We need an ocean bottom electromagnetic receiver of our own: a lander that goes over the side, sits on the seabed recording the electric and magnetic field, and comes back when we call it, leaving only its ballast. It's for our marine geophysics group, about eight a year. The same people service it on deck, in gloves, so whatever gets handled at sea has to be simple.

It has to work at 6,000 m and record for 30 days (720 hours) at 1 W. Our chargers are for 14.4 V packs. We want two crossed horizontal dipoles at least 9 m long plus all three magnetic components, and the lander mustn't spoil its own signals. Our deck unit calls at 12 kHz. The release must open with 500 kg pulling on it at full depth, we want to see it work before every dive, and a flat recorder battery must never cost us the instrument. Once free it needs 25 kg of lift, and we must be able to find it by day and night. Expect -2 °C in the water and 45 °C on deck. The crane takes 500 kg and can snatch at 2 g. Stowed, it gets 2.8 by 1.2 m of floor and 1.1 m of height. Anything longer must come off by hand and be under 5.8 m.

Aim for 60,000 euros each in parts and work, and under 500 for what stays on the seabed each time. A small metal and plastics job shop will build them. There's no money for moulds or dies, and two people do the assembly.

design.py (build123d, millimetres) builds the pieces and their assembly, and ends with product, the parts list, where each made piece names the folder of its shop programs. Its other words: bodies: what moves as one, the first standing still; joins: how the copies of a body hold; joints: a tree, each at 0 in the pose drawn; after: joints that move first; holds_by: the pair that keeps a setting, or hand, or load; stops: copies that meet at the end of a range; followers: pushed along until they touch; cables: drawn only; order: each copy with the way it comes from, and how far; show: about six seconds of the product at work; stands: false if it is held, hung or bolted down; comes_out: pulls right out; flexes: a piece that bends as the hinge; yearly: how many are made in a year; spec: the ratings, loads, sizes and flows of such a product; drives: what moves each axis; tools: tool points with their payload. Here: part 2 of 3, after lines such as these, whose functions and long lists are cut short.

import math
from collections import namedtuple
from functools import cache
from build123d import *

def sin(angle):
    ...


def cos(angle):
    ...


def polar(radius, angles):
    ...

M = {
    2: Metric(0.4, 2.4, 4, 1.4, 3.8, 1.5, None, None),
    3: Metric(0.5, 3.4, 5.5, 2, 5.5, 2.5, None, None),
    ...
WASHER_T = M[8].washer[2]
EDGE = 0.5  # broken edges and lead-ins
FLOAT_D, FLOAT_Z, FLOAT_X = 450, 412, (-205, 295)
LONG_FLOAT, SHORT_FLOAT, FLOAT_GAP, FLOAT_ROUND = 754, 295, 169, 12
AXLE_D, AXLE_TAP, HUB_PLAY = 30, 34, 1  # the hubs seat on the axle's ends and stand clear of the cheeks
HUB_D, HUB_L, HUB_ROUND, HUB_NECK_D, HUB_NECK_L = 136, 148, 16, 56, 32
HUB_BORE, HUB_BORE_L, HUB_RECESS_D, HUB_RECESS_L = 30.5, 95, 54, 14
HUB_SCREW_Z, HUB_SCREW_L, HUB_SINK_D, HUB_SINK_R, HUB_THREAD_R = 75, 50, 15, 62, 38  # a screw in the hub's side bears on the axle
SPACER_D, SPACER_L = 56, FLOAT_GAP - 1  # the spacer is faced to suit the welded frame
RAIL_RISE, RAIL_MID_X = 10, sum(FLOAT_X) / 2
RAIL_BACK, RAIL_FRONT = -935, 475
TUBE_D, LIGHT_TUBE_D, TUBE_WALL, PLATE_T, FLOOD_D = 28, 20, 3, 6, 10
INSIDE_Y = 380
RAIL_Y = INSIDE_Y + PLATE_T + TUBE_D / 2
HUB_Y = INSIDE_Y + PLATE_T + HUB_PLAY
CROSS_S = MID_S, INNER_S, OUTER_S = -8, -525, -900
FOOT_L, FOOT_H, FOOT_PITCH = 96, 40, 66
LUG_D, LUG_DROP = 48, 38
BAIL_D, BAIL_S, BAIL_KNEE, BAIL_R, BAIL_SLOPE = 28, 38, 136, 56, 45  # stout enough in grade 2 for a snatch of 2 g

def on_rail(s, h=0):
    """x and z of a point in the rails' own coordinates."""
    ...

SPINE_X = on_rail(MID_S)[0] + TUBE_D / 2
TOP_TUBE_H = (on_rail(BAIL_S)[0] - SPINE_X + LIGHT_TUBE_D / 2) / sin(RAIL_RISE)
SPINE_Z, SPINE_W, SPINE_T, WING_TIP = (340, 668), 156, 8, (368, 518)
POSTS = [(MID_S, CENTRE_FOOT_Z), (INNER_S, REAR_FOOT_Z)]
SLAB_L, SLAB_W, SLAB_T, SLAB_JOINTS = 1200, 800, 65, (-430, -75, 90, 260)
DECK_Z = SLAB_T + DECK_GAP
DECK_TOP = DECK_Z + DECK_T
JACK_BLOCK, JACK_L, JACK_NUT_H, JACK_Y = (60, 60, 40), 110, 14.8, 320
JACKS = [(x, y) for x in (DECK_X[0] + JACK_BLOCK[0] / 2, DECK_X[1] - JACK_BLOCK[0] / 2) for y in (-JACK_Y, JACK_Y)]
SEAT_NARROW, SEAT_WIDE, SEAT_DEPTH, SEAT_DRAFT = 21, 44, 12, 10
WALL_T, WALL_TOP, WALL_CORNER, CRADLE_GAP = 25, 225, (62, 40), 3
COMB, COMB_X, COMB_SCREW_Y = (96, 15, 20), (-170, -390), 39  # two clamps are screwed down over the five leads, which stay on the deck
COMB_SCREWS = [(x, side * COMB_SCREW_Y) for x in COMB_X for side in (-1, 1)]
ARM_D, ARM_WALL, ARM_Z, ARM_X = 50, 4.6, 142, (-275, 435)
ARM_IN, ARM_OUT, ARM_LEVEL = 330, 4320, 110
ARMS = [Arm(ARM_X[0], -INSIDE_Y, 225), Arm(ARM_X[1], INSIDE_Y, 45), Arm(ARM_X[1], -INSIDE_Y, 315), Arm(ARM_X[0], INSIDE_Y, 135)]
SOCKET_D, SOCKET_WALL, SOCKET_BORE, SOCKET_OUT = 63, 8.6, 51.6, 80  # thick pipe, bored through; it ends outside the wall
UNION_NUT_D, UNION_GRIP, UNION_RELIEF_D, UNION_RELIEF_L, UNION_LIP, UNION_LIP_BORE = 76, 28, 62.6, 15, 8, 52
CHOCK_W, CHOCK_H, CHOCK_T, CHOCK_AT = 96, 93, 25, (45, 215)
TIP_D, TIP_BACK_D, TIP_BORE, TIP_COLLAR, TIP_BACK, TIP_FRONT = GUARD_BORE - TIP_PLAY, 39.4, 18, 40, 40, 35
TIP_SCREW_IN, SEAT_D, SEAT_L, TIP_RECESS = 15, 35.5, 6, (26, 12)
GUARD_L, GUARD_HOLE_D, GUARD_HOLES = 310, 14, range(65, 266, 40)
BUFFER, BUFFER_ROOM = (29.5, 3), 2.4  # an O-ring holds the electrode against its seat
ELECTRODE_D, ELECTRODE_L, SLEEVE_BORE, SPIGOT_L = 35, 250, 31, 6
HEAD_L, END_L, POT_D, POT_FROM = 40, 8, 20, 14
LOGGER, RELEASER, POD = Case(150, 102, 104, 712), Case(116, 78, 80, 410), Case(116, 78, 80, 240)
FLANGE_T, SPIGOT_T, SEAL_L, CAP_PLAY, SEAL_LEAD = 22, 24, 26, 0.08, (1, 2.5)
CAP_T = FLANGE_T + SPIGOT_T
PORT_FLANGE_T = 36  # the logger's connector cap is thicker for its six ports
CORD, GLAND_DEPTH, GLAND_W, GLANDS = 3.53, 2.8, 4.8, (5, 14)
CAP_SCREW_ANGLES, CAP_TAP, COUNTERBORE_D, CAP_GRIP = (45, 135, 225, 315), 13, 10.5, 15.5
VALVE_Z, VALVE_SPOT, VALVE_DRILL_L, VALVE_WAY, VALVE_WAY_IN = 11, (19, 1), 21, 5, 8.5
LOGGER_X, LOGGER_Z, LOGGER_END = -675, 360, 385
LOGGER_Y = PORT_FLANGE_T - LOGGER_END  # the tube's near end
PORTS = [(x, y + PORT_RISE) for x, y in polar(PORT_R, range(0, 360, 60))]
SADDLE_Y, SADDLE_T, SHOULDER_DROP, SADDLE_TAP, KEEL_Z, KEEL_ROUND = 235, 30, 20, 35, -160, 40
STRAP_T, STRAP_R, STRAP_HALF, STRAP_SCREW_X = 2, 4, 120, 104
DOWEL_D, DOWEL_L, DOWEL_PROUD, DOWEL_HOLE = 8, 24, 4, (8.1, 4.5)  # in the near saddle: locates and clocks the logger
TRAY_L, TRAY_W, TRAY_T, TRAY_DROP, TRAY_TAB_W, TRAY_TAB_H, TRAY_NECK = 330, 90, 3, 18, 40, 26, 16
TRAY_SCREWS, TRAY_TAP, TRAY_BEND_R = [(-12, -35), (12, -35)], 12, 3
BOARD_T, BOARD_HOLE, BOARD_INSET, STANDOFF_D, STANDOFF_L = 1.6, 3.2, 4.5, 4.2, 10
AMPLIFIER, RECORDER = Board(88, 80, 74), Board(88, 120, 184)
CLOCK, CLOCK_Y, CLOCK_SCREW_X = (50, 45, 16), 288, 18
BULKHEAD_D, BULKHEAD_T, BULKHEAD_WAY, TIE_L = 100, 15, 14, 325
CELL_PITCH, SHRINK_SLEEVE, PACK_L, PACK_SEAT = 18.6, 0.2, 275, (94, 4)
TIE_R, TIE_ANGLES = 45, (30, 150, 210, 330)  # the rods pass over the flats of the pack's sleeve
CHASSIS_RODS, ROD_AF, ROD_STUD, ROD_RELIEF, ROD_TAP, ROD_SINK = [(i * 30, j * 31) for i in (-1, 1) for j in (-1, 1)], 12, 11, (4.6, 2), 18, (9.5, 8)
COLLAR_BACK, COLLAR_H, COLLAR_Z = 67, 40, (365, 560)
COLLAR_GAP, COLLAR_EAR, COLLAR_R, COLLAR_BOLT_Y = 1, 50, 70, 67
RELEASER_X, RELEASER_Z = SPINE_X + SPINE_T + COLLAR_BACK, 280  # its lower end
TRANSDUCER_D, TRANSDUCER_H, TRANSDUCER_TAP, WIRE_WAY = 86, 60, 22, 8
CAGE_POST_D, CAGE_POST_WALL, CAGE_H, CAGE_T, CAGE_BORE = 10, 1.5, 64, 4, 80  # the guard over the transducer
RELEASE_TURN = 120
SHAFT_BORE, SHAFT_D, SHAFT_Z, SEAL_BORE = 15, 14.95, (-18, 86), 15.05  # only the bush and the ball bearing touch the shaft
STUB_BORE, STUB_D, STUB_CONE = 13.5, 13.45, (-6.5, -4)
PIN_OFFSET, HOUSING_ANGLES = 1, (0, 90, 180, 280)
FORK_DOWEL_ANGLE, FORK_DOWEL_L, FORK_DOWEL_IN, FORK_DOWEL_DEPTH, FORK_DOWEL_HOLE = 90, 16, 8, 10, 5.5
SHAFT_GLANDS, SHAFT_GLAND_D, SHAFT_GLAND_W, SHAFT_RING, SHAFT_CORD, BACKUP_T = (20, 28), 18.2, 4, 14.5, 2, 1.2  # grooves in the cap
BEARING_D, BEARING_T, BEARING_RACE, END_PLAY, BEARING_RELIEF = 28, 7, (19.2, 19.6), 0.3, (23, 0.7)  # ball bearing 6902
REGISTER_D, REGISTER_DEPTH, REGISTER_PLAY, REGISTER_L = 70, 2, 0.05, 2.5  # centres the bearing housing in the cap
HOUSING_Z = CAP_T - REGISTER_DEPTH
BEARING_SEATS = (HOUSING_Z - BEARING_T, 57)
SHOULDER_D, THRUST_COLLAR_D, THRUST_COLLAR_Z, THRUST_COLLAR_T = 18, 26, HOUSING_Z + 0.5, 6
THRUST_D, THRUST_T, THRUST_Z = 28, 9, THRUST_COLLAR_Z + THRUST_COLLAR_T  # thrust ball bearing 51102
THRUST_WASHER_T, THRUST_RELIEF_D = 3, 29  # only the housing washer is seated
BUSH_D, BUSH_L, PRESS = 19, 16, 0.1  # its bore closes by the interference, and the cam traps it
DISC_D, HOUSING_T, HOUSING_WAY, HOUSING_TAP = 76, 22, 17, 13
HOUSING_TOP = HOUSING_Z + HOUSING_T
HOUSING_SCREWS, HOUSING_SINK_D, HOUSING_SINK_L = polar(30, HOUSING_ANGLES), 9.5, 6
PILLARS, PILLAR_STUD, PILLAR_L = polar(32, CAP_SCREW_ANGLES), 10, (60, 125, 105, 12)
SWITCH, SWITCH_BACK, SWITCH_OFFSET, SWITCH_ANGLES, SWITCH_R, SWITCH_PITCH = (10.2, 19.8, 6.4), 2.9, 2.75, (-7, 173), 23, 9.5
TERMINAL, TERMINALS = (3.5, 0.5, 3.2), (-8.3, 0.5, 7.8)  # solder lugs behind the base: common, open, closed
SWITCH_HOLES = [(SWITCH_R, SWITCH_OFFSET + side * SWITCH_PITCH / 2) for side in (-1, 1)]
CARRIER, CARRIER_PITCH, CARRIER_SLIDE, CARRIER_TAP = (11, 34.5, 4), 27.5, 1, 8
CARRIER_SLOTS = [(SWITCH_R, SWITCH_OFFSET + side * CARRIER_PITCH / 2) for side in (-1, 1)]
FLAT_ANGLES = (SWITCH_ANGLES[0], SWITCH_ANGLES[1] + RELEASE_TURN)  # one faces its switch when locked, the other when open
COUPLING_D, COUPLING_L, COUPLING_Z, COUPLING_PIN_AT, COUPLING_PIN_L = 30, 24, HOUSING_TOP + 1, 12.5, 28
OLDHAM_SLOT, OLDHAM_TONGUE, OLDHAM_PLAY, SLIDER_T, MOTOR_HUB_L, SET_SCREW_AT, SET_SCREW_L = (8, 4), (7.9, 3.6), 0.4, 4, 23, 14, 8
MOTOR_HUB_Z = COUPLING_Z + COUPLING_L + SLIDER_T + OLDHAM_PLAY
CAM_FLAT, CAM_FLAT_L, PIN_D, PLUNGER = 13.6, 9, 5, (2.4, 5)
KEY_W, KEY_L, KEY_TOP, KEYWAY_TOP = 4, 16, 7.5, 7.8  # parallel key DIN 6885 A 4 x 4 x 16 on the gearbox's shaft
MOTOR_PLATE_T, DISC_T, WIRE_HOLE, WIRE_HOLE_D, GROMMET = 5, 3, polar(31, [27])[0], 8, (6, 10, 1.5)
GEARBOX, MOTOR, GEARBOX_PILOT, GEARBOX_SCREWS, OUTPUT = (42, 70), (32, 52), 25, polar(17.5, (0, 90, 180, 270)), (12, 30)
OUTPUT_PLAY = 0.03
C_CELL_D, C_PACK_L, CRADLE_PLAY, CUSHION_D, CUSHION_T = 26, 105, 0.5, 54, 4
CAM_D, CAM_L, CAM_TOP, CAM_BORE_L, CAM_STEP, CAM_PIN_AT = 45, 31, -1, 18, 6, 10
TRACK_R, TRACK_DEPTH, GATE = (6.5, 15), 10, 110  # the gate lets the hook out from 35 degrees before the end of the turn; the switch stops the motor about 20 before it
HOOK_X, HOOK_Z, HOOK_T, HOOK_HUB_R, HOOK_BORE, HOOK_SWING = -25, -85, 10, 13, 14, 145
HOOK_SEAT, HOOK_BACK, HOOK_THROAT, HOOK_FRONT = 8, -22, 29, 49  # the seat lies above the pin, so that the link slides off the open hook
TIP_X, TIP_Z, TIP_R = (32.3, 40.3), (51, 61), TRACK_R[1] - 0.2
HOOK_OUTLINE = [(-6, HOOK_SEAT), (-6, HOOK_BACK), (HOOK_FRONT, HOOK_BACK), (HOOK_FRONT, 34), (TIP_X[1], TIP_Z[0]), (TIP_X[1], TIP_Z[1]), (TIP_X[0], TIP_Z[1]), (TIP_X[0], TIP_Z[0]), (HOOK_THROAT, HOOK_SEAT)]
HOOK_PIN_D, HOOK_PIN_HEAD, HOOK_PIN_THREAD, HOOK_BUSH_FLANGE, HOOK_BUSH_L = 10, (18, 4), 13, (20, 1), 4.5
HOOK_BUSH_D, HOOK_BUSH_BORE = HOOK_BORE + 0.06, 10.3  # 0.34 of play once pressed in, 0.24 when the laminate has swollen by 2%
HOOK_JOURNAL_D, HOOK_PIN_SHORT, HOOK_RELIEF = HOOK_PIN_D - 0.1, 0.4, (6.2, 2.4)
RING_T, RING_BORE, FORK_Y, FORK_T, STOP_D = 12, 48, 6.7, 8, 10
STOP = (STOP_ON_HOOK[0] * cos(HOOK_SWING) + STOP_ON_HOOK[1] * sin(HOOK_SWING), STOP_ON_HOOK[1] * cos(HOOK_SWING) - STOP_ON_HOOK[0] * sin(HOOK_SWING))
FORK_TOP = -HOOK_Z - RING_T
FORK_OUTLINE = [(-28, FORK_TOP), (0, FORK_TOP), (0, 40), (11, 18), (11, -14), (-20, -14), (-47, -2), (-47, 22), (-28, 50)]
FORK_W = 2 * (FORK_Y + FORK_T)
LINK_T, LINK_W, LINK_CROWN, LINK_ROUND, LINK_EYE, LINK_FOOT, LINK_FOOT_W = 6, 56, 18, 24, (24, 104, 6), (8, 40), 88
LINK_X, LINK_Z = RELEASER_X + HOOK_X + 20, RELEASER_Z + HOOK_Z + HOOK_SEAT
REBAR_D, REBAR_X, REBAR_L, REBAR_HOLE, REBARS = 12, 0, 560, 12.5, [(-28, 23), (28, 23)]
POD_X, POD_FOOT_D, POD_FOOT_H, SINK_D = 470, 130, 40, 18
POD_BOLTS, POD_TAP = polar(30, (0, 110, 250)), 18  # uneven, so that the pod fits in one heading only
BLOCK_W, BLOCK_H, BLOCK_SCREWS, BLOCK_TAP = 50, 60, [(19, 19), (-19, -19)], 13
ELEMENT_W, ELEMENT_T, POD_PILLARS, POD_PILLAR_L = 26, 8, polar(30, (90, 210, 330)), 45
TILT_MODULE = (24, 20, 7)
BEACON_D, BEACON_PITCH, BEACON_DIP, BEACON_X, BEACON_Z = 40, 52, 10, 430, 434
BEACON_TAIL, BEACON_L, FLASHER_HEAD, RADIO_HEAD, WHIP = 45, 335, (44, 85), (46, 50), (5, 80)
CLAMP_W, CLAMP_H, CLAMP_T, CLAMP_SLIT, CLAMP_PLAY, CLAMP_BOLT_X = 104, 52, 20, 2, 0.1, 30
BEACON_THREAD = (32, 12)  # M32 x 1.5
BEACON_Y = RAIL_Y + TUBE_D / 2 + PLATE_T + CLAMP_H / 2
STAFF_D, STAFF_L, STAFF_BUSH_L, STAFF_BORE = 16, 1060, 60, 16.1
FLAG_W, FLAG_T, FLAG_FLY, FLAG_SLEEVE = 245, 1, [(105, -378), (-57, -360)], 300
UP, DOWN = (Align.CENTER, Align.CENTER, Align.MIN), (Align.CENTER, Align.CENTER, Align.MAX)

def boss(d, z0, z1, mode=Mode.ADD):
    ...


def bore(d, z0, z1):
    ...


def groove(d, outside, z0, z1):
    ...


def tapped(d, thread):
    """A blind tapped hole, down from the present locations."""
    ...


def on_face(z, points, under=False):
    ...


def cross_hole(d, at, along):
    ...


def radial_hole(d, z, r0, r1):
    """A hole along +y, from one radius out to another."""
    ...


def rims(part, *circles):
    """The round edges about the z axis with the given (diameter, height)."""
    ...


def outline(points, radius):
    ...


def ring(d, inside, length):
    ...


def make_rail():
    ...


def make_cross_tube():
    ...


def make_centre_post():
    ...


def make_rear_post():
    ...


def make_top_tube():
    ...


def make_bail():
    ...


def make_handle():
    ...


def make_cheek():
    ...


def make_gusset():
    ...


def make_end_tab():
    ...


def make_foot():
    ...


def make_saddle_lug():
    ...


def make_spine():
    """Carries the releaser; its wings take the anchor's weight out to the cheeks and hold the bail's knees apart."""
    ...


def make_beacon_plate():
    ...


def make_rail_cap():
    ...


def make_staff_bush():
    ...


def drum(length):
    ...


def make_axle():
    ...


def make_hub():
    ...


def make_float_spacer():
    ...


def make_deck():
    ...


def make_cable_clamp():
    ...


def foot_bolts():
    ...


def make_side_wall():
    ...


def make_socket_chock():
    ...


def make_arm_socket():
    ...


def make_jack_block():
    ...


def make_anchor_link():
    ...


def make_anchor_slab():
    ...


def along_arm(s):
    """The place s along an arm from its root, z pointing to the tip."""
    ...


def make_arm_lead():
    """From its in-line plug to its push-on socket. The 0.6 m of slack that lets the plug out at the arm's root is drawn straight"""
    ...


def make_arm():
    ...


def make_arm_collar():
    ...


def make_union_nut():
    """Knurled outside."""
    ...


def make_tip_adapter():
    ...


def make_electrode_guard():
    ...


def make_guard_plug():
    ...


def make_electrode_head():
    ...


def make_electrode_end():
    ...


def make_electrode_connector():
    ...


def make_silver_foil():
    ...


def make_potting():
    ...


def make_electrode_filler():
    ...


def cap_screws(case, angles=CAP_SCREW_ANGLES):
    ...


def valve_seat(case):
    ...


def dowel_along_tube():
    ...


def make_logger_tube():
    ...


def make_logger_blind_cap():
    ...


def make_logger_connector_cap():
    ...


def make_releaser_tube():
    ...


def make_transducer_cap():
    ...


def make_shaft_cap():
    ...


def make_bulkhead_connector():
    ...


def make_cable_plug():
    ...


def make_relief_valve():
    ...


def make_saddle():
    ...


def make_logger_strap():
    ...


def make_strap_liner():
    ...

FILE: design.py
def board_holes(board):
    return [(i * (board.w / 2 - BOARD_INSET), j * (board.l / 2 - BOARD_INSET)) for i in (-1, 1) for j in (-1, 1)]


def standoffs():
    return [(x, y + board.y) for board in (AMPLIFIER, RECORDER) for x, y in board_holes(board)]


def make_tray():
    with BuildPart() as piece:
        with BuildSketch(Plane.YZ) as section:
            Rectangle(TRAY_L, TRAY_TAB_H, align=(Align.MIN, Align.MAX))
            fillet(section.vertices().group_by(Axis.Y)[-1], TRAY_BEND_R + TRAY_T)
            with Locations((TRAY_L / 2, -TRAY_T)):
                RectangleRounded(TRAY_L - 2 * TRAY_T, 2 * TRAY_TAB_H, TRAY_BEND_R, align=(Align.CENTER, Align.MAX), mode=Mode.SUBTRACT)
        extrude(amount=TRAY_TAB_W / 2, both=True)
        with BuildSketch():
            with Locations((0, TRAY_L / 2)):
                RectangleRounded(TRAY_W, TRAY_L - 2 * TRAY_NECK, 5)
        extrude(amount=-TRAY_T)
        with Locations(standoffs()):
            Hole(STANDOFF_D / 2)
        with Locations((-CLOCK_SCREW_X, CLOCK_Y), (CLOCK_SCREW_X, CLOCK_Y)):
            Hole(M[3].clear / 2)
        for x, z in TRAY_SCREWS:
            cross_hole(M[5].clear, (x, TRAY_L / 2, z + TRAY_DROP), (0, 1, 0))
    return piece.part


def bare_board(board):
    with BuildPart() as piece:
        with BuildSketch():
            Rectangle(board.w, board.l)
            with Locations(board_holes(board)):
                Circle(BOARD_HOLE / 2, mode=Mode.SUBTRACT)
        extrude(amount=BOARD_T)
    return piece.part


def make_amplifier_board():
    return bare_board(AMPLIFIER)


def make_logger_board():
    return bare_board(RECORDER)


def make_battery_bulkhead():
    with BuildPart() as piece:
        boss(BULKHEAD_D, 0, BULKHEAD_T + PACK_SEAT[1])
        bore(PACK_SEAT[0], BULKHEAD_T, BULKHEAD_T + PACK_SEAT[1])
        chamfer(rims(piece, (BULKHEAD_D, 0), (PACK_SEAT[0], BULKHEAD_T + PACK_SEAT[1])), 1)
        Hole(BULKHEAD_WAY / 2)
        with Locations([(x, -z) for x, z in TRAY_SCREWS]):
            Hole(5 / 2)
        with Locations(polar(TIE_R, TIE_ANGLES) + CHASSIS_RODS):
            Hole(M[5].clear / 2)
        with Locations(CHASSIS_RODS):
            bore(ROD_SINK[0], BULKHEAD_T - ROD_SINK[1], BULKHEAD_T + PACK_SEAT[1])
    return piece.part


def make_chassis_rod():
    with BuildPart() as piece:
        with BuildSketch():
            RegularPolygon(ROD_AF / 2, 6, major_radius=False)
        extrude(amount=TRAY_L)
        boss(6, -ROD_STUD, 0)
        chamfer(rims(piece, (6, -ROD_STUD)), EDGE)
        groove(ROD_RELIEF[0], 6, -ROD_RELIEF[1], 0)
        with Locations((0, 0, TRAY_L)):
            tapped(5, ROD_TAP)
    return piece.part


def make_battery_pack():
    """Four tiers of 19 cells 18650 in a shrink sleeve, which spans the hollows between them."""
    with BuildPart() as piece:
        with BuildSketch():
            RegularPolygon(2 * CELL_PITCH, 6)
            offset(amount=CELL_PITCH / 2 + SHRINK_SLEEVE)
        extrude(amount=PACK_L)
    return piece.part


def make_clock():
    with BuildPart() as piece:
        Box(*CLOCK, align=UP)
        fillet(piece.edges().filter_by(Axis.Z), 3)
        with GridLocations(2 * CLOCK_SCREW_X, 0, 2, 1):
            bore(3, 0, 7)
    return piece.part


def make_desiccant():
    with BuildPart() as piece:
        Box(44, 80, 14, align=DOWN)
        fillet(piece.edges().filter_by(Axis.Z), 8)
    return piece.part


# ---------------------------------------------------------------- releaser


def make_release_shaft():
    with BuildPart() as piece:
        boss(STUB_D, SHAFT_Z[0], STUB_CONE[0])
        with Locations((0, 0, STUB_CONE[0])):
            Cone(STUB_D / 2, SHAFT_D / 2, STUB_CONE[1] - STUB_CONE[0], align=UP)
        boss(SHAFT_D, STUB_CONE[1], SHAFT_Z[1])
        boss(SHAFT_BORE, *BEARING_SEATS)
        boss(SHOULDER_D, HOUSING_Z, THRUST_COLLAR_Z)
        boss(THRUST_COLLAR_D, THRUST_COLLAR_Z, THRUST_Z)
        chamfer(rims(piece, (STUB_D, SHAFT_Z[0]), (SHAFT_D, SHAFT_Z[1])), 1)
        for z in (CAM_TOP - CAM_PIN_AT, COUPLING_Z + COUPLING_PIN_AT):
            cross_hole(PIN_D, (PIN_OFFSET, 0, z), (0, 1, 0))
    return piece.part


def make_shaft_bush():
    with BuildPart() as piece:
        boss(BUSH_D + PRESS, 0, BUSH_L)
        bore(SHAFT_BORE + PRESS, 0, BUSH_L)
        chamfer(rims(piece, (BUSH_D + PRESS, BUSH_L), (SHAFT_BORE + PRESS, BUSH_L)), EDGE)
    return piece.part


def make_bearing_housing():
    with BuildPart() as piece:
        floor = THRUST_Z + THRUST_T - HOUSING_Z
        boss(REGISTER_D - REGISTER_PLAY, 0, REGISTER_L)
        boss(DISC_D, REGISTER_L, HOUSING_T)
        bore(THRUST_RELIEF_D, 0, floor - THRUST_WASHER_T - EDGE)
        with Locations((0, 0, floor - THRUST_WASHER_T)):
            Cone(THRUST_RELIEF_D / 2, THRUST_D / 2, EDGE, align=DOWN, mode=Mode.SUBTRACT)
        bore(THRUST_D, 0, floor)
        bore(HOUSING_WAY, 0, HOUSING_T)
        chamfer(rims(piece, (REGISTER_D - REGISTER_PLAY, 0), (THRUST_RELIEF_D, 0)), EDGE)
        with on_face(HOUSING_T, HOUSING_SCREWS):
            CounterBoreHole(M[5].clear / 2, HOUSING_SINK_D / 2, HOUSING_SINK_L)
        with on_face(HOUSING_T, PILLARS):
            tapped(4, HOUSING_TAP)
        with on_face(HOUSING_T, carrier_screws()):
            tapped(3, CARRIER_TAP)
    return piece.part


def carrier_screws():
    return [(x * cos(a) - y * sin(a), x * sin(a) + y * cos(a)) for a in SWITCH_ANGLES for x, y in CARRIER_SLOTS]


def make_switch_carrier():
    with BuildPart() as piece:
        with BuildSketch():
            with Locations((SWITCH_R, SWITCH_OFFSET)):
                RectangleRounded(*CARRIER[:2], 2)
            with Locations(CARRIER_SLOTS):
                SlotCenterToCenter(2 * CARRIER_SLIDE, M[3].clear, mode=Mode.SUBTRACT)
            with Locations(SWITCH_HOLES):
                Circle(2 / 2, mode=Mode.SUBTRACT)
        extrude(amount=CARRIER[2])
    return piece.part


def make_microswitch():
    with BuildPart() as piece:
        with Locations((SWITCH_R + SWITCH_BACK, SWITCH_OFFSET)):
            Box(*SWITCH, align=(Align.MAX, Align.CENTER, Align.MIN))
            with Locations([(0, y, SWITCH[2] / 2) for y in TERMINALS]):
                Box(*TERMINAL, align=(Align.MIN, Align.CENTER, Align.CENTER))
        with Locations(Location((COUPLING_D / 2, 0, SWITCH[2] / 2), (0, 90, 0))):
            bore(PLUNGER[0] + 0.1, 0, PLUNGER[1] + 0.5)
        with Locations(SWITCH_HOLES):
            Hole(M[2].clear / 2)
    return piece.part


def make_switch_plunger():
    with BuildPart() as piece:
        boss(PLUNGER[0], 0, PLUNGER[1])
        fillet(rims(piece, (PLUNGER[0], 0)), 1)
    return piece.part


def make_coupling():
    with BuildPart() as piece:
        boss(COUPLING_D, 0, COUPLING_L)
        bore(SHAFT_BORE, 0, COUPLING_L)
        chamfer(rims(piece, (SHAFT_BORE, 0)), EDGE)
        with Locations([Rot(0, 0, a) * Pos(CAM_FLAT, 0) for a in FLAT_ANGLES]):
            Box(COUPLING_D, COUPLING_D, CAM_FLAT_L, align=(Align.MIN, Align.CENTER, Align.MIN), mode=Mode.SUBTRACT)
        with Locations((0, 0, COUPLING_L)):
            Box(COUPLING_D, *OLDHAM_SLOT, align=DOWN, mode=Mode.SUBTRACT)
        cross_hole(PIN_D, (PIN_OFFSET, 0, COUPLING_PIN_AT), (0, 1, 0))
    return piece.part


def make_coupling_slider():
    width, height = OLDHAM_TONGUE
    with BuildPart() as piece:
        boss(COUPLING_D, -height, SLIDER_T + height)
        with GridLocations(0, width + COUPLING_D, 1, 2):
            Box(COUPLING_D, COUPLING_D, height, align=DOWN, mode=Mode.SUBTRACT)
        with Locations((0, 0, SLIDER_T)), GridLocations(width + COUPLING_D, 0, 2, 1):
            Box(COUPLING_D, COUPLING_D, height, align=UP, mode=Mode.SUBTRACT)
    return piece.part


def make_motor_hub():
    with BuildPart() as piece:
        boss(COUPLING_D, 0, MOTOR_HUB_L)
        bore(OUTPUT[0], 0, MOTOR_HUB_L)
        chamfer(rims(piece, (OUTPUT[0], MOTOR_HUB_L)), EDGE)
        Box(OLDHAM_SLOT[0], COUPLING_D, OLDHAM_SLOT[1], align=UP, mode=Mode.SUBTRACT)
        Box(KEYWAY_TOP, KEY_W, MOTOR_HUB_L, align=(Align.MIN, Align.CENTER, Align.MIN), mode=Mode.SUBTRACT)
        radial_hole(4, SET_SCREW_AT, 0, COUPLING_D)
    return piece.part


def chassis_disc(thickness, pillar_hole=M[4].clear):
    with BuildPart() as piece:
        boss(DISC_D, 0, thickness)
        with Locations(PILLARS):
            Hole(pillar_hole / 2)
        with Locations(WIRE_HOLE):
            Hole(WIRE_HOLE_D / 2)
    return piece.part


def make_battery_disc():
    return chassis_disc(DISC_T)


def make_release_board():
    return chassis_disc(BOARD_T)


def make_motor_plate():
    with BuildPart() as piece:
        add(chassis_disc(MOTOR_PLATE_T))
        Hole(GEARBOX_PILOT / 2)
        with Locations(GEARBOX_SCREWS):
            Hole(M[4].clear / 2)
    return piece.part


def make_gearmotor_case():
    with BuildPart() as piece:
        boss(GEARBOX[0], 0, GEARBOX[1])
        boss(MOTOR[0], GEARBOX[1], GEARBOX[1] + MOTOR[1])
        boss(GEARBOX_PILOT - 0.05, -2, 0)
        bore(OUTPUT[0], -2, 20)
        bore(OUTPUT[0] + 8, 10, 20)
        with Locations(GEARBOX_SCREWS):
            bore(4, 0, 9)
    return piece.part


def make_gearmotor_output():
    with BuildPart() as piece:
        boss(OUTPUT[0] - OUTPUT_PLAY, -OUTPUT[1], 20)
        boss(OUTPUT[0] + 7, 10, 20)
        with BuildSketch(Plane.YZ):
            with Locations((0, 1 + KEY_L / 2 - OUTPUT[1])):
                SlotOverall(KEY_L, KEY_W, rotation=90)
        extrude(amount=KEY_TOP)
    return piece.part


def make_grommet():
    inside, lip_d, lip_t = GROMMET
    with BuildPart() as piece:
        boss(lip_d, -lip_t, MOTOR_PLATE_T + lip_t)
        groove(WIRE_HOLE_D, lip_d, 0, MOTOR_PLATE_T)
        Hole(inside / 2)
    return piece.part


def make_thrust_washer():
    """The shaft washer of the bearing, with its balls."""
    with BuildPart() as piece:
        boss(THRUST_D, 0, THRUST_WASHER_T)
        boss(THRUST_D - 3, THRUST_WASHER_T, THRUST_T - THRUST_WASHER_T)
        bore(SHAFT_BORE, 0, THRUST_T)
    return piece.part


def four_cells(d):
    """The sleeve spans the hollows between the cells."""
    with BuildSketch() as plan:
        RectangleRounded(C_CELL_D + d, C_CELL_D + d, d / 2, rotation=45)
    return plan.sketch


def make_release_battery():
    """Two tiers of four C cells in a shrink sleeve."""
    with BuildPart() as piece:
        extrude(four_cells(C_CELL_D + 2 * SHRINK_SLEEVE), C_PACK_L)
    return piece.part


def make_battery_cradle():
    """The pack stands loose in it, and lifts out; the wires pass in a notch beside it."""
    with BuildPart() as piece:
        with BuildSketch():
            Circle(DISC_D / 2)
            add(four_cells(C_CELL_D + 2 * (SHRINK_SLEEVE + CRADLE_PLAY)), mode=Mode.SUBTRACT)
            with Locations(Pos(*WIRE_HOLE) * Rot(0, 0, 45) * Pos(-WIRE_HOLE_D / 2, 0)):
                SlotCenterToCenter(WIRE_HOLE_D, WIRE_HOLE_D, mode=Mode.SUBTRACT)
            with Locations(PILLARS):
                Circle(M[4].clear / 2, mode=Mode.SUBTRACT)
        extrude(amount=DISC_T)
    return piece.part


def make_battery_cushion():
    with BuildPart() as piece:
        boss(CUSHION_D, 0, CUSHION_T)
    return piece.part


def make_transducer():
    with BuildPart() as piece:
        boss(TRANSDUCER_D, 0, TRANSDUCER_H)
        fillet(rims(piece, (TRANSDUCER_D, TRANSDUCER_H)), 8)
        boss(16, -18, 0)
    return piece.part


def make_cage_post():
    return ring(CAGE_POST_D, CAGE_POST_D - 2 * CAGE_POST_WALL, CAGE_H)


def screwed_ring(inside, thickness):
    """A ring under the screws of one of the releaser's caps."""
    with BuildPart() as piece:
        boss(RELEASER.d, 0, thickness)
        Hole(inside / 2)
        with Locations(cap_screws(RELEASER)):
            Hole(M[6].clear / 2)
    return piece.part


def make_cage_ring():
    return screwed_ring(CAGE_BORE, CAGE_T)


def make_release_cam():
    with BuildPart() as piece:
        boss(CAM_D, -CAM_L, 0)
        bore(STUB_BORE, -CAM_BORE_L, 0)
        bore(SHAFT_BORE, -CAM_STEP, 0)
        chamfer(rims(piece, (SHAFT_BORE, 0), (CAM_D, 0)), EDGE)
        with BuildSketch(Plane.XY.offset(-CAM_L)):
            Circle(TRACK_R[1])
            Polygon((0, 0), *polar(CAM_D, (RELEASE_TURN - GATE / 2, RELEASE_TURN + GATE / 2)), align=None)  # the gate that lets the hook's tip out
            Circle(TRACK_R[0], mode=Mode.SUBTRACT)
        extrude(amount=TRACK_DEPTH, mode=Mode.SUBTRACT)
        cross_hole(PIN_D, (PIN_OFFSET, 0, -CAM_PIN_AT), (0, 1, 0))
    return piece.part


def hook_blank():
    with BuildPart() as piece:
        with BuildSketch() as side:
            Polygon(*HOOK_OUTLINE, align=None)
            Circle(HOOK_HUB_R)
            fillet([v for v in side.vertices() if v.X in (-6, HOOK_FRONT) and v.Y == HOOK_BACK], 6)
            fillet([v for v in side.vertices() if abs(v.Y - HOOK_SEAT) < 1e-3 and v.X > 0], 3)
            Circle(HOOK_BORE / 2, mode=Mode.SUBTRACT)
        extrude(amount=HOOK_T)
    return piece.part


def make_hook():
    with BuildPart() as piece:
        add(hook_blank())
        with BuildSketch(Plane.XZ.offset(-TIP_Z[1])):  # the tip is rounded to the cam's track
            with Locations((-HOOK_X, HOOK_T / 2)):
                Circle(CAM_D / 2)
                Circle(TIP_R, mode=Mode.SUBTRACT)
        extrude(amount=TIP_Z[1] - TIP_Z[0], mode=Mode.SUBTRACT)
    return piece.part


def make_hook_bush():
    with BuildPart() as piece:
        boss(HOOK_BUSH_FLANGE[0], 0, HOOK_BUSH_FLANGE[1])
        boss(HOOK_BUSH_D, -HOOK_BUSH_L, 0)
        bore(HOOK_BUSH_BORE, -HOOK_BUSH_L, HOOK_BUSH_FLANGE[1])
        chamfer(rims(piece, (HOOK_BUSH_D, -HOOK_BUSH_L)), EDGE)
    return piece.part


def make_hook_pin():
    with BuildPart() as piece:
        boss(HOOK_PIN_HEAD[0], 0, HOOK_PIN_HEAD[1])
        boss(HOOK_JOURNAL_D, HOOK_PIN_SHORT - FORK_W, 0)
        boss(8, -FORK_W - HOOK_PIN_THREAD, 0)
        chamfer(rims(piece, (8, -FORK_W - HOOK_PIN_THREAD), (HOOK_JOURNAL_D, HOOK_PIN_SHORT - FORK_W)), EDGE)
        groove(HOOK_RELIEF[0], 8, HOOK_PIN_SHORT - FORK_W - HOOK_RELIEF[1], HOOK_PIN_SHORT - FORK_W)
    return piece.part


def make_fork_ring():
    with BuildPart() as piece:
        add(screwed_ring(RING_BORE, RING_T))
        with Locations(cap_screws(RELEASER, [FORK_DOWEL_ANGLE])):
            Hole(FORK_DOWEL_HOLE / 2)
    return piece.part


def make_fork_cheek():
    with BuildPart() as piece:
        with BuildSketch() as side:
            Polygon(*FORK_OUTLINE, align=None)
            fillet([v for v in side.vertices() if v.Y < FORK_TOP], 10)
            Circle(HOOK_PIN_D / 2, mode=Mode.SUBTRACT)
            with Locations(STOP):
                Circle((STOP_D + 0.2) / 2, mode=Mode.SUBTRACT)
        extrude(amount=FORK_T)
    return piece.part


def make_hook_stop():
    with BuildPart() as piece:
        boss(STOP_D, 0, FORK_W)
    return piece.part

def make_collar_seat():
    with BuildPart() as piece:
        with BuildSketch():
            add(outline([(-COLLAR_BACK, -SPINE_W / 2), (-COLLAR_GAP, -SPINE_W / 2), (-COLLAR_GAP, SPINE_W / 2), (-COLLAR_BACK, SPINE_W / 2)], 3))
            Circle(RELEASER.d / 2, mode=Mode.SUBTRACT)
        extrude(amount=COLLAR_H)
        for side in (-1, 1):
            cross_hole(M[8].clear, (0, side * COLLAR_BOLT_Y, COLLAR_H / 2), (1, 0, 0))
    return piece.part


def make_collar_cap():
    with BuildPart() as piece:
        with BuildSketch() as plan:
            Circle(COLLAR_R)
            RectangleRounded(2 * COLLAR_EAR, SPINE_W, 3)
            fillet([v for v in plan.vertices() if abs(math.hypot(v.X, v.Y) - COLLAR_R) < 1e-3 and abs(v.X - COLLAR_EAR) < 1e-3], 9)
            Circle(RELEASER.d / 2, mode=Mode.SUBTRACT)
            split(bisect_by=Plane.YZ.offset(COLLAR_GAP))
        extrude(amount=COLLAR_H)
        for side in (-1, 1):
            cross_hole(M[8].clear, (0, side * COLLAR_BOLT_Y, COLLAR_H / 2), (1, 0, 0))
    return piece.part


# ---------------------------------------------------------------- fluxgate pod


def make_pod_foot():
    with BuildPart() as piece:
        boss(POD_FOOT_D, 0, POD_FOOT_H)
        with Locations(POD_BOLTS):
            Hole(M[8].clear / 2)
    return piece.part


def make_sensor_block():
    with BuildPart() as piece:
        Box(BLOCK_W, BLOCK_W, BLOCK_H, align=UP)
        with Locations(BLOCK_SCREWS):
            Hole(M[5].clear / 2)
    return piece.part


def make_fluxgate_element():
    """A ring core in its bobbin, with two sense windings across each other."""
    with BuildPart() as piece:
        Box(ELEMENT_W, ELEMENT_W, ELEMENT_T - 2, align=UP)
        Box(ELEMENT_W - 6, ELEMENT_W + 2, ELEMENT_T - 1, align=UP)
        Box(ELEMENT_W + 2, ELEMENT_W - 6, ELEMENT_T, align=UP)
    return piece.part


def make_fluxgate_electronics():
    with BuildPart() as piece:
        boss(DISC_D, 0, BOARD_T)
        with Locations(POD_PILLARS):
            Hole(M[4].clear / 2)
        with Locations((0, 0, BOARD_T)):
            Box(36, 30, 9, align=UP)
        with Locations((0, -28)):
            Hole(WIRE_HOLE_D / 2)
    return piece.part


def make_tilt_module():
    with BuildPart() as piece:
        Box(*TILT_MODULE, align=UP)
        fillet(piece.edges().filter_by(Axis.Z), 2)
    return piece.part


# ---------------------------------------------------------------- beacons and flag


def make_beacon_clamp():
    """One bolt between the two bores draws the slit shut on both beacons."""
    with BuildPart() as piece:
        with BuildSketch():
            RectangleRounded(CLAMP_W, CLAMP_H, 14)
            with GridLocations(BEACON_PITCH, 0, 2, 1):
                Circle((BEACON_D + CLAMP_PLAY) / 2, mode=Mode.SUBTRACT)
            with Locations((-BEACON_PITCH / 2, 0)):
                Rectangle(CLAMP_W, CLAMP_SLIT, align=(Align.MIN, Align.CENTER), mode=Mode.SUBTRACT)
        extrude(amount=CLAMP_T)
        cross_hole(M[6].clear, (0, 0, CLAMP_T / 2), (0, 1, 0))
    return piece.part


def make_beacon_tube():
    with BuildPart() as piece:
        boss(BEACON_D, 0, BEACON_L)
        chamfer(rims(piece, (BEACON_D, 0)), 2)
        bore(BEACON_THREAD[0], BEACON_L - BEACON_THREAD[1] - 3, BEACON_L)
    return piece.part


def beacon_head(d, length, whip=None):
    with BuildPart() as piece:
        boss(d, 0, length)
        fillet(rims(piece, (d, length)), 14)
        boss(BEACON_THREAD[0], -BEACON_THREAD[1], 0)
        if whip:
            boss(whip[0], length, length + whip[1])
    return piece.part


def make_flag_staff():
    with BuildPart() as piece:
        boss(STAFF_D, 0, STAFF_L)
    return piece.part


def make_flag():
    with BuildPart() as piece:
        with BuildSketch(Plane.XZ.offset(-STAFF_D / 2)):
            Polygon((0, 0), *FLAG_FLY[::-1], (FLAG_W, 0), align=None)
        extrude(amount=-FLAG_T)
        with BuildSketch():
            with Locations((0, STAFF_D / 2)):
                Rectangle(FLAG_W, FLAG_T, align=Align.MIN)
        revolve(axis=Axis.X, revolution_arc=FLAG_SLEEVE)
    return piece.part


# ---------------------------------------------------------------- standard parts


@cache
def cap_screw(d, length):
    with BuildPart() as piece:
        boss(d, -length, 0)
        boss(M[d].head_d, 0, d)
        with BuildSketch(Plane.XY.offset(d)):
            RegularPolygon(M[d].key / 2, 6, major_radius=False)
        extrude(amount=-0.55 * d, mode=Mode.SUBTRACT)
    return piece.part


@cache
def sunk_screw(d, length):
    with BuildPart() as piece:
        boss(d, -length, 0)
        Cone(d / 2, 1.12 * d, 0.62 * d, align=DOWN)
        with BuildSketch():
            RegularPolygon(2.5, 6, major_radius=False)
        extrude(amount=-3.5, mode=Mode.SUBTRACT)
    return piece.part


def set_screw(d, length):
    with BuildPart() as piece:
        boss(d, -length, 0)
        with BuildSketch():
            RegularPolygon(d / 4, 6, major_radius=False)
        extrude(amount=-0.6 * d, mode=Mode.SUBTRACT)
    return piece.part


@cache
def hex_bolt(d, length):
    with BuildPart() as piece:
        with BuildSketch():
            RegularPolygon(M[d].flats / 2, 6, major_radius=False)
        extrude(amount=M[d].hex_h)
        boss(d, -length, 0)
    return piece.part


@cache
def lock_nut(d):
    with BuildPart() as piece:
        with BuildSketch():
            RegularPolygon(M[d].flats / 2, 6, major_radius=False)
        extrude(amount=M[d].nut[0])
        boss(0.94 * M[d].flats, *M[d].nut)
        Hole(d / 2)
    return piece.part


def make_jack_nut():
    with BuildPart() as piece:
        with BuildSketch():
            RegularPolygon(M[16].flats / 2, 6, major_radius=False)
        extrude(amount=JACK_NUT_H)
        Hole(16 / 2)
    return piece.part


def washer(d):
    inside, outside, thickness = M[d].washer
    return ring(outside, inside, thickness)


@cache
def rod(d, length):
    with BuildPart() as piece:
        boss(d, 0, length)
    return piece.part


@cache
def tie_rod():
    with BuildPart() as piece:
        boss(5, -TIE_L, 0)
    return piece.part


@cache
def pillar(length):
    with BuildPart() as piece:
        with BuildSketch():
            RegularPolygon(M[4].flats / 2, 6, major_radius=False)
        extrude(amount=length)
        boss(4, -PILLAR_STUD, 0)
        bore(4, length - PILLAR_STUD, length)
    return piece.part


def make_back_up_ring():
    with BuildPart() as piece:
        add(ring(SHAFT_GLAND_D, SHAFT_BORE, BACKUP_T))
        Box(SHAFT_GLAND_D, 0.3, 4 * BACKUP_T, rotation=(45, 0, 0), align=(Align.MIN, Align.CENTER, Align.CENTER), mode=Mode.SUBTRACT)  # scarf cut
    return piece.part


@cache
def o_ring(inside, cord):
    with BuildPart() as piece:
        Torus((inside + cord) / 2, cord / 2)
    return piece.part


# ---------------------------------------------------------------- places

FLIP, TO_X, TO_Y, UPRIGHT = Rot(180, 0, 0), Rot(0, 90, 0), Rot(-90, 0, 0), Rot(90, 0, 0)
ACROSS = Plane.YZ.location  # a flat piece stands across x
SIDES = (-1, 1)  # near, far
NOSE = along_arm(ARM_OUT) * Pos(0, 0, TIP_COLLAR + GUARD_L) * make_guard_plug()
HANG = -ARM_Z - NOSE.bounding_box().min.Z
BODY = Pos(0, 0, HANG)
RAILS = BODY * Pos(RAIL_MID_X, 0, FLOAT_Z) * Rot(0, -RAIL_RISE, 0)
POST_FEET = [BODY * Pos(on_rail(s)[0], side * RAIL_Y, z - FOOT_H / 2) for s, z in POSTS for side in SIDES]
LOG = BODY * Pos(LOGGER_X, 0, LOGGER_Z)
LOG_TUBE = LOG * Pos(0, LOGGER_Y, 0)
LOG_CAPS = [LOG_TUBE * UPRIGHT, LOG_TUBE * TO_Y * Pos(0, 0, LOGGER.length)]
CHASSIS = LOG_TUBE * Pos(0, SPIGOT_T, 0)
TRAY = CHASSIS * Pos(0, 0, -TRAY_DROP)
BOARD_Z = STANDOFF_L - TRAY_T
PACK_Y, PACK_END = TRAY_L + BULKHEAD_T, TRAY_L + 2 * BULKHEAD_T + PACK_L
REL = BODY * Pos(RELEASER_X, 0, RELEASER_Z)
REL_CAPS = [REL * Pos(0, 0, FLANGE_T) * FLIP, REL * Pos(0, 0, FLANGE_T + RELEASER.length)]
VALVES = [cap * Pos(0, valve_seat(case), VALVE_Z) * TO_Y for cap, case in ((LOG_CAPS[0], LOGGER), (REL_CAPS[1], RELEASER))]
CAGE = REL_CAPS[1] * Pos(0, 0, FLANGE_T)
SWITCHES = [REL * Rot(0, 0, a) * Pos(0, 0, HOUSING_TOP + CARRIER[2]) for a in SWITCH_ANGLES]
PLUNGERS = [switch * Pos(r, 0, SWITCH[2] / 2) * TO_X for switch, r in zip(SWITCHES, (CAM_FLAT, COUPLING_D / 2))]
PIVOT = REL * Pos(HOOK_X, 0, HOOK_Z)
MAG = BODY * Pos(POD_X, 0, DECK_TOP + POD_FOOT_H)
MAG_CAPS = [MAG * Pos(0, 0, FLANGE_T) * FLIP, MAG * Pos(0, 0, FLANGE_T + POD.length)]
BLOCK_FACES = [MAG * Pos(0, 0, CAP_T + BLOCK_H - BLOCK_W / 2) * turn * Pos(0, 0, BLOCK_W / 2) for turn in (TO_X, TO_Y, Rot(), Rot(0, -90, 0))]
POD_BOARD = MAG_CAPS[1] * Pos(0, 0, -SPIGOT_T - POD_PILLAR_L - BOARD_T)
CONNECTORS = [LOG_CAPS[0] * Pos(x, y, PORT_FLANGE_T) for x, y in PORTS] + [MAG_CAPS[1] * Pos(0, 0, FLANGE_T)]
BEACONS = BODY * Pos(BEACON_X, BEACON_Y, BEACON_Z) * Rot(0, BEACON_DIP, 0)
FLASHER, RADIO = [BEACONS * Pos(-BEACON_TAIL, 0, side * BEACON_PITCH / 2) * TO_X for side in (1, -1)]
STAFF_S = RAIL_FRONT - STAFF_BUSH_L
ROOTS = [BODY * Pos(arm.x, arm.y, ARM_Z) * Rot(0, 0, arm.heading) for arm in ARMS]
TIPS = [root * along_arm(ARM_OUT) for root in ROOTS]
ELECTRODES = [tip * Pos(0, 0, TIP_COLLAR + TIP_FRONT - SEAT_L) for tip in TIPS]
TIP_SCREWS = (TIP_COLLAR + TIP_SCREW_IN, TIP_COLLAR + GUARD_L - TIP_SCREW_IN)
HUBS = [BODY * Pos(x, side * HUB_Y, FLOAT_Z) * Rot(-90 * side, 0, 0) * Rot(0, 0, -90) for x in FLOAT_X for side in SIDES]
SHORT_FLOATS = [BODY * Pos(FLOAT_X[1], side * (FLOAT_GAP + SHORT_FLOAT) / 2, FLOAT_Z) * UPRIGHT for side in SIDES]
STRAPS = [LOG * Pos(0, side * (SADDLE_Y + SADDLE_T / 2), 0) for side in SIDES]
STRAP_SCREWS = [strap * Pos(end * STRAP_SCREW_X, 0, STRAP_T - SHOULDER_DROP) for strap in STRAPS for end in SIDES]

# Through bolts: the face under the head, z pointing out of it
FOOT_BOLTS = [BODY * Pos(x, side * (INSIDE_Y + PLATE_T), z) * Rot(-90 * side, 0, 0) for side in SIDES for x, z in foot_bolts()]
SADDLE_BOLTS = [BODY * Pos(x, side * (SADDLE_Y + SADDLE_T), z - LUG_DROP) * Rot(-90 * side, 0, 0) for side in SIDES for x, z in (on_rail(INNER_S), on_rail(OUTER_S))]
COLLAR_BOLTS = [BODY * Pos(RELEASER_X + COLLAR_EAR, side * COLLAR_BOLT_Y, z) * TO_X for z in COLLAR_Z for side in SIDES]
CLAMP_BOLTS = [BEACONS * Pos(side * CLAMP_BOLT_X, CLAMP_H / 2, 0) * TO_Y for side in SIDES]
FOOT_GRIP, SADDLE_GRIP, CLAMP_GRIP = PLATE_T + WALL_T, PLATE_T + SADDLE_T, CLAMP_H + PLATE_T


def plate(frame, side, y, thickness):
    """A flat piece upright on the near or far side, from y outward."""
    return frame * Pos(0, y + thickness if side > 0 else -y, 0) * UPRIGHT


def behind(bolt, grip):
    return bolt * Pos(0, 0, -grip) * FLIP


def seals(caps):
    return [cap * Pos(0, 0, -depth - GLAND_W / 2) for cap in caps for depth in GLANDS]


def sunk_cap_screws(case, caps):
    return [cap * Pos(x, y, CAP_GRIP) for cap in caps for x, y in cap_screws(case)]


def copies(piece, places):
    return [place * piece for place in places]


if __name__ == "__main__":
    assembly = Compound(children=[
        *copies(make_rail(), [RAILS * Pos(RAIL_BACK, side * RAIL_Y, 0) * TO_X for side in SIDES]),  # Rail
        *copies(make_cheek(), [plate(RAILS, side, INSIDE_Y, PLATE_T) for side in SIDES]),  # Cheek
        *copies(make_gusset(), [plate(RAILS * Pos(INNER_S, 0, 0), side, INSIDE_Y, PLATE_T) for side in SIDES]),  # Gusset
        *copies(make_end_tab(), [plate(RAILS * Pos(OUTER_S, 0, 0), side, INSIDE_Y, PLATE_T) for side in SIDES]),  # End tab
        *copies(make_cross_tube(), [RAILS * Pos(s, -INSIDE_Y, 0) * TO_Y for s in CROSS_S]),  # Cross tube
        *copies(make_centre_post(), POST_FEET[:2]),  # Centre post
        *copies(make_rear_post(), POST_FEET[2:]),  # Rear post
        *copies(make_foot(), [plate(BODY * Pos(on_rail(s)[0], 0, z), side, INSIDE_Y, PLATE_T) for side in SIDES for s, z in POSTS]),  # Foot
        *copies(make_saddle_lug(), [plate(BODY * Pos(x, 0, z), side, SADDLE_Y - PLATE_T, PLATE_T) for side in SIDES for x, z in (on_rail(INNER_S), on_rail(OUTER_S))]),  # Saddle lug
        RAILS * Pos(BAIL_S, 0, 0) * make_bail(),  # Bail-1
        RAILS * Pos(BAIL_S, 0, TOP_TUBE_H) * UPRIGHT * make_top_tube(),  # Top tube-1
        BODY * Pos(SPINE_X, 0, SPINE_Z[0]) * ACROSS * make_spine(),  # Spine-1
        RAILS * Pos(MID_S + TUBE_D / 2, 0, 0) * make_handle(),  # Handle-1
        BEACONS * Pos(0, -CLAMP_H / 2, 0) * UPRIGHT * make_beacon_plate(),  # Beacon plate-1
        *copies(make_rail_cap(), [*(RAILS * Pos(RAIL_BACK, side * RAIL_Y, 0) * Rot(0, -90, 0) for side in SIDES), RAILS * Pos(RAIL_FRONT, -RAIL_Y, 0) * TO_X, *(foot * FLIP for foot in POST_FEET)]),  # Rail cap
        RAILS * Pos(RAIL_FRONT, RAIL_Y, 0) * TO_X * make_staff_bush(),  # Staff bush-1
        RAILS * Pos(STAFF_S, RAIL_Y, 0) * TO_X * make_flag_staff(),  # Flag staff-1
        RAILS * Pos(STAFF_S + STAFF_L - FLAG_W - 5, RAIL_Y, 0) * make_flag(),  # Flag-1

        BODY * Pos(FLOAT_X[0], 0, FLOAT_Z) * UPRIGHT * drum(LONG_FLOAT),  # Long float-1
        *copies(drum(SHORT_FLOAT), SHORT_FLOATS),  # Short float
        BODY * Pos(FLOAT_X[1], SPACER_L / 2, FLOAT_Z) * UPRIGHT * make_float_spacer(),  # Float spacer-1
        *copies(make_axle(), [BODY * Pos(x, 0, FLOAT_Z) * UPRIGHT for x in FLOAT_X]),  # Axle
        *copies(make_hub(), HUBS),  # Hub
        *copies(washer(16), [hub * Pos(0, 0, HUB_L - HUB_RECESS_L) for hub in HUBS]),  # Hub washer
        *copies(hex_bolt(16, 70), [hub * Pos(0, 0, HUB_L - HUB_RECESS_L + M[16].washer[2]) for hub in HUBS]),  # Hub bolt, thread lock
        *copies(cap_screw(8, HUB_SCREW_L), [hub * Pos(0, AXLE_D / 2 + HUB_SCREW_L, HUB_SCREW_Z) * TO_Y for hub in HUBS]),  # Hub screw

        BODY * Pos(0, 0, DECK_Z) * make_deck(),  # Deck-1
        *copies(make_side_wall(), [plate(BODY * Pos(0, 0, DECK_TOP), side, INSIDE_Y - WALL_T, WALL_T) for side in SIDES]),  # Side wall
        *copies(make_socket_chock(), [root * Pos(s - ARM_IN - CHOCK_T / 2, 0, 0) * ACROSS for root in ROOTS for s in CHOCK_AT]),  # Socket chock
        *copies(make_arm_socket(), [root * Pos(-ARM_IN, 0, 0) * TO_X for root in ROOTS]),  # Arm socket
        *copies(make_jack_block(), [BODY * Pos(x, y, DECK_TOP) for x, y in JACKS]),  # Jack block
        *copies(hex_bolt(16, JACK_L), [BODY * Pos(x, y, SLAB_T - SEAT_DEPTH + JACK_L) for x, y in JACKS]),  # Jack screw
        *copies(make_jack_nut(), [BODY * Pos(x, y, DECK_TOP + JACK_BLOCK[2]) for x, y in JACKS]),  # Jack nut
        *copies(make_cable_clamp(), [BODY * Pos(x - COMB[2] / 2, 0, DECK_TOP) * ACROSS for x in COMB_X]),  # Cable clamp
        *copies(cap_screw(5, 30), [BODY * Pos(x, y, DECK_TOP + COMB[1]) for x, y in COMB_SCREWS]),  # Cable clamp screw
        *copies(washer(8), STRAP_SCREWS + SADDLE_BOLTS + COLLAR_BOLTS + [behind(bolt, FOOT_GRIP) for bolt in FOOT_BOLTS]),  # Washer M8
        *copies(hex_bolt(8, 35), [screw * Pos(0, 0, WASHER_T) for screw in STRAP_SCREWS]),  # Bolt M8x35
        *copies(hex_bolt(8, 45), FOOT_BOLTS),  # Bolt M8x45
        *copies(hex_bolt(8, 50), [bolt * Pos(0, 0, WASHER_T) for bolt in SADDLE_BOLTS]),  # Bolt M8x50
        *copies(cap_screw(8, 130), [bolt * Pos(0, 0, WASHER_T) for bolt in COLLAR_BOLTS]),  # Collar bolt, thread lock
        *copies(lock_nut(8), [*(behind(bolt, FOOT_GRIP + WASHER_T) for bolt in FOOT_BOLTS), *(behind(bolt, SADDLE_GRIP) for bolt in SADDLE_BOLTS), PIVOT * Pos(0, FORK_W / 2, 0) * TO_Y]),  # Lock nut M8

        BODY * make_anchor_slab(),  # Anchor slab-1
        BODY * Pos(LINK_X - LINK_T / 2, 0, 0) * ACROSS * make_anchor_link(),  # Anchor link-1
        *copies(rod(REBAR_D, REBAR_L), [BODY * Pos(REBAR_X, y, z) * TO_X for y, z in REBARS]),  # Anchor bar

        *copies(make_arm(), ROOTS),  # Arm
        *copies(make_arm_lead(), ROOTS),  # Arm lead
        *copies(make_arm_collar(), [root * Pos(SOCKET_OUT, 0, 0) * TO_X for root in ROOTS]),  # Arm collar
        *copies(make_union_nut(), [root * Pos(SOCKET_OUT - UNION_GRIP, 0, 0) * TO_X for root in ROOTS]),  # Union nut
        *copies(make_tip_adapter(), TIPS),  # Tip adapter
        *copies(make_electrode_guard(), [tip * Pos(0, 0, TIP_COLLAR) for tip in TIPS]),  # Electrode guard
        *copies(make_guard_plug(), [tip * Pos(0, 0, TIP_COLLAR + GUARD_L) for tip in TIPS]),  # Guard plug
        *copies(cap_screw(5, 16), [tip * Pos(0, ARM_D / 2, z) * TO_Y for tip in TIPS for z in TIP_SCREWS]),  # Tip screw
        *copies(make_electrode_head(), ELECTRODES),  # Electrode head
        *copies(make_electrode_connector(), ELECTRODES),  # Electrode connector
        *copies(make_silver_foil(), ELECTRODES),  # Silver foil
        *copies(make_potting(), ELECTRODES),  # Potting
        *copies(ring(ELECTRODE_D, SLEEVE_BORE, ELECTRODE_L - HEAD_L - END_L), [e * Pos(0, 0, HEAD_L) for e in ELECTRODES]),  # Porous sleeve
        *copies(make_electrode_filler(), ELECTRODES),  # Electrode filler
        *copies(make_electrode_end(), [e * Pos(0, 0, ELECTRODE_L - END_L) for e in ELECTRODES]),  # Electrode end
        *copies(o_ring(*BUFFER), [e * Pos(0, 0, ELECTRODE_L + BUFFER_ROOM / 2) for e in ELECTRODES]),  # Electrode buffer

        *copies(make_saddle(), [plate(LOG, side, SADDLE_Y, SADDLE_T) for side in SIDES]),  # Saddle
        LOG_TUBE * Pos(0, dowel_along_tube(), DOWEL_PROUD - DOWEL_L - LOGGER.d / 2) * rod(DOWEL_D, DOWEL_L),  # Saddle dowel-1
        *copies(make_logger_strap(), STRAPS),  # Logger strap
        *copies(make_strap_liner(), STRAPS),  # Strap liner
        LOG_TUBE * TO_Y * make_logger_tube(),  # Logger tube-1
        LOG_CAPS[0] * make_logger_connector_cap(),  # Logger connector cap-1
        LOG_CAPS[1] * make_logger_blind_cap(),  # Logger blind cap-1
        *copies(o_ring(LOGGER.seal - 6, CORD), seals(LOG_CAPS)),  # Logger O-ring
        *copies(cap_screw(6, 25), sunk_cap_screws(LOGGER, LOG_CAPS) + sunk_cap_screws(POD, MAG_CAPS)),  # Cap screw
        *copies(make_bulkhead_connector(), CONNECTORS),  # Bulkhead connector
        *copies(make_cable_plug(), CONNECTORS),  # Cable plug
        *copies(make_relief_valve(), VALVES),  # Relief valve
        TRAY * make_tray(),  # Tray-1
        *copies(cap_screw(5, 12), [CHASSIS * Pos(x, TRAY_T, z) * TO_Y for x, z in TRAY_SCREWS]),  # Tray screw
        *copies(cap_screw(5, 16), [CHASSIS * Pos(x, TRAY_L - TRAY_T, z) * UPRIGHT for x, z in TRAY_SCREWS]),  # Bulkhead screw
        *copies(ring(STANDOFF_D, 3, STANDOFF_L), [TRAY * Pos(x, y, -TRAY_T) for x, y in standoffs()]),  # Board standoff
        TRAY * Pos(0, AMPLIFIER.y, BOARD_Z) * make_amplifier_board(),  # Amplifier board-1
        TRAY * Pos(0, RECORDER.y, BOARD_Z) * make_logger_board(),  # Logger board-1
        TRAY * Pos(0, CLOCK_Y, 0) * make_clock(),  # Atomic clock-1
        *copies(cap_screw(3, 8), [*(TRAY * Pos(x, y, BOARD_Z + BOARD_T) for x, y in standoffs()), *(TRAY * Pos(side * CLOCK_SCREW_X, CLOCK_Y, -TRAY_T) * FLIP for side in SIDES)]),  # Screw M3x8
        TRAY * Pos(0, RECORDER.y, -TRAY_T) * make_desiccant(),  # Desiccant-1
        *copies(make_chassis_rod(), [CHASSIS * Pos(x, 0, z) * TO_Y for x, z in CHASSIS_RODS]),  # Chassis rod
        *copies(cap_screw(5, 20), [CHASSIS * Pos(x, PACK_Y - ROD_SINK[1], z) * TO_Y for x, z in CHASSIS_RODS]),  # Rod screw
        *copies(make_battery_bulkhead(), [CHASSIS * Pos(0, TRAY_L, 0) * TO_Y, CHASSIS * Pos(0, PACK_END, 0) * UPRIGHT]),  # Battery bulkhead
        CHASSIS * Pos(0, PACK_Y, 0) * TO_Y * make_battery_pack(),  # Logger battery-1
        *copies(tie_rod(), [CHASSIS * Pos(x, (TRAY_L + PACK_END + TIE_L) / 2, z) * TO_Y for x, z in polar(TIE_R, TIE_ANGLES)]),  # Tie rod
        *copies(lock_nut(5), [CHASSIS * Pos(x, y, z) * turn for y, turn in ((TRAY_L, UPRIGHT), (PACK_END, TO_Y)) for x, z in polar(TIE_R, TIE_ANGLES)]),  # Tie rod nut

        *copies(make_collar_seat(), [BODY * Pos(RELEASER_X, 0, z - COLLAR_H / 2) for z in COLLAR_Z]),  # Collar seat
        *copies(make_collar_cap(), [BODY * Pos(RELEASER_X, 0, z - COLLAR_H / 2) for z in COLLAR_Z]),  # Collar cap
        REL * Pos(0, 0, FLANGE_T) * make_releaser_tube(),  # Releaser tube-1
        REL_CAPS[0] * make_shaft_cap(),  # Shaft cap-1
        REL_CAPS[1] * make_transducer_cap(),  # Transducer cap-1
        *copies(o_ring(RELEASER.seal - 6, CORD), seals(REL_CAPS)),  # Releaser O-ring
        CAGE * make_transducer(),  # Transducer-1
        *copies(make_cage_post(), [CAGE * Pos(x, y, 0) for x, y in cap_screws(RELEASER)]),  # Cage post
        CAGE * Pos(0, 0, CAGE_H) * make_cage_ring(),  # Cage ring-1
        *copies(cap_screw(6, 100), [CAGE * Pos(x, y, CAGE_H + CAGE_T) for x, y in cap_screws(RELEASER)]),  # Cage screw
        REL * make_shaft_bush(),  # Shaft bush-1
        REL * make_release_shaft(),  # Release shaft-1
        *copies(o_ring(SHAFT_RING, SHAFT_CORD), [REL * Pos(0, 0, z + (SHAFT_GLAND_W - BACKUP_T) / 2) for z in SHAFT_GLANDS]),  # Shaft O-ring
        *copies(make_back_up_ring(), [REL * Pos(0, 0, z + SHAFT_GLAND_W - BACKUP_T) for z in SHAFT_GLANDS]),  # Back-up ring
        REL * Pos(0, 0, HOUSING_Z - BEARING_T) * ring(BEARING_RACE[0], SHAFT_BORE, BEARING_T),  # Ball bearing inner ring-1
        REL * Pos(0, 0, HOUSING_Z - BEARING_T) * ring(BEARING_D, BEARING_RACE[1], BEARING_T),  # Ball bearing outer ring-1
        REL * Pos(0, 0, THRUST_Z) * make_thrust_washer(),  # Thrust bearing shaft washer-1
        REL * Pos(0, 0, THRUST_Z + THRUST_T - THRUST_WASHER_T) * ring(THRUST_D, SHAFT_BORE + 1, THRUST_WASHER_T),  # Thrust bearing housing washer-1
        REL * Pos(0, 0, HOUSING_Z) * make_bearing_housing(),  # Bearing housing-1
        *copies(cap_screw(5, 25), [REL * Pos(x, y, HOUSING_TOP - HOUSING_SINK_L) for x, y in HOUSING_SCREWS]),  # Housing screw
        *copies(make_switch_carrier(), [switch * Pos(0, 0, -CARRIER[2]) for switch in SWITCHES]),  # Switch carrier
        *copies(cap_screw(3, 10), [switch * Pos(x, y, 0) for switch in SWITCHES for x, y in CARRIER_SLOTS]),  # Carrier screw, thread lock
        *copies(make_microswitch(), SWITCHES),  # Microswitch
        *copies(make_switch_plunger(), PLUNGERS),  # Switch plunger
        *copies(cap_screw(2, 10), [switch * Pos(x, y, SWITCH[2]) for switch in SWITCHES for x, y in SWITCH_HOLES]),  # Switch screw
        REL * Pos(0, 0, COUPLING_Z) * make_coupling(),  # Coupling-1
        REL * Pos(PIN_OFFSET, COUPLING_PIN_L / 2, COUPLING_Z + COUPLING_PIN_AT) * UPRIGHT * ring(PIN_D, PIN_D - 2, COUPLING_PIN_L),  # Coupling pin-1
        REL * Pos(0, 0, COUPLING_Z + COUPLING_L) * make_coupling_slider(),  # Coupling slider-1
        REL * Pos(0, 0, MOTOR_HUB_Z) * make_motor_hub(),  # Motor hub-1
        REL * Pos(0, (OUTPUT[0] - OUTPUT_PLAY) / 2 + SET_SCREW_L, MOTOR_HUB_Z + SET_SCREW_AT) * TO_Y * set_screw(4, SET_SCREW_L),  # Set screw, thread lock-1

        *copies(pillar(PILLAR_L[0]), [REL * Pos(x, y, HOUSING_TOP) for x, y in PILLARS]),  # Short pillar
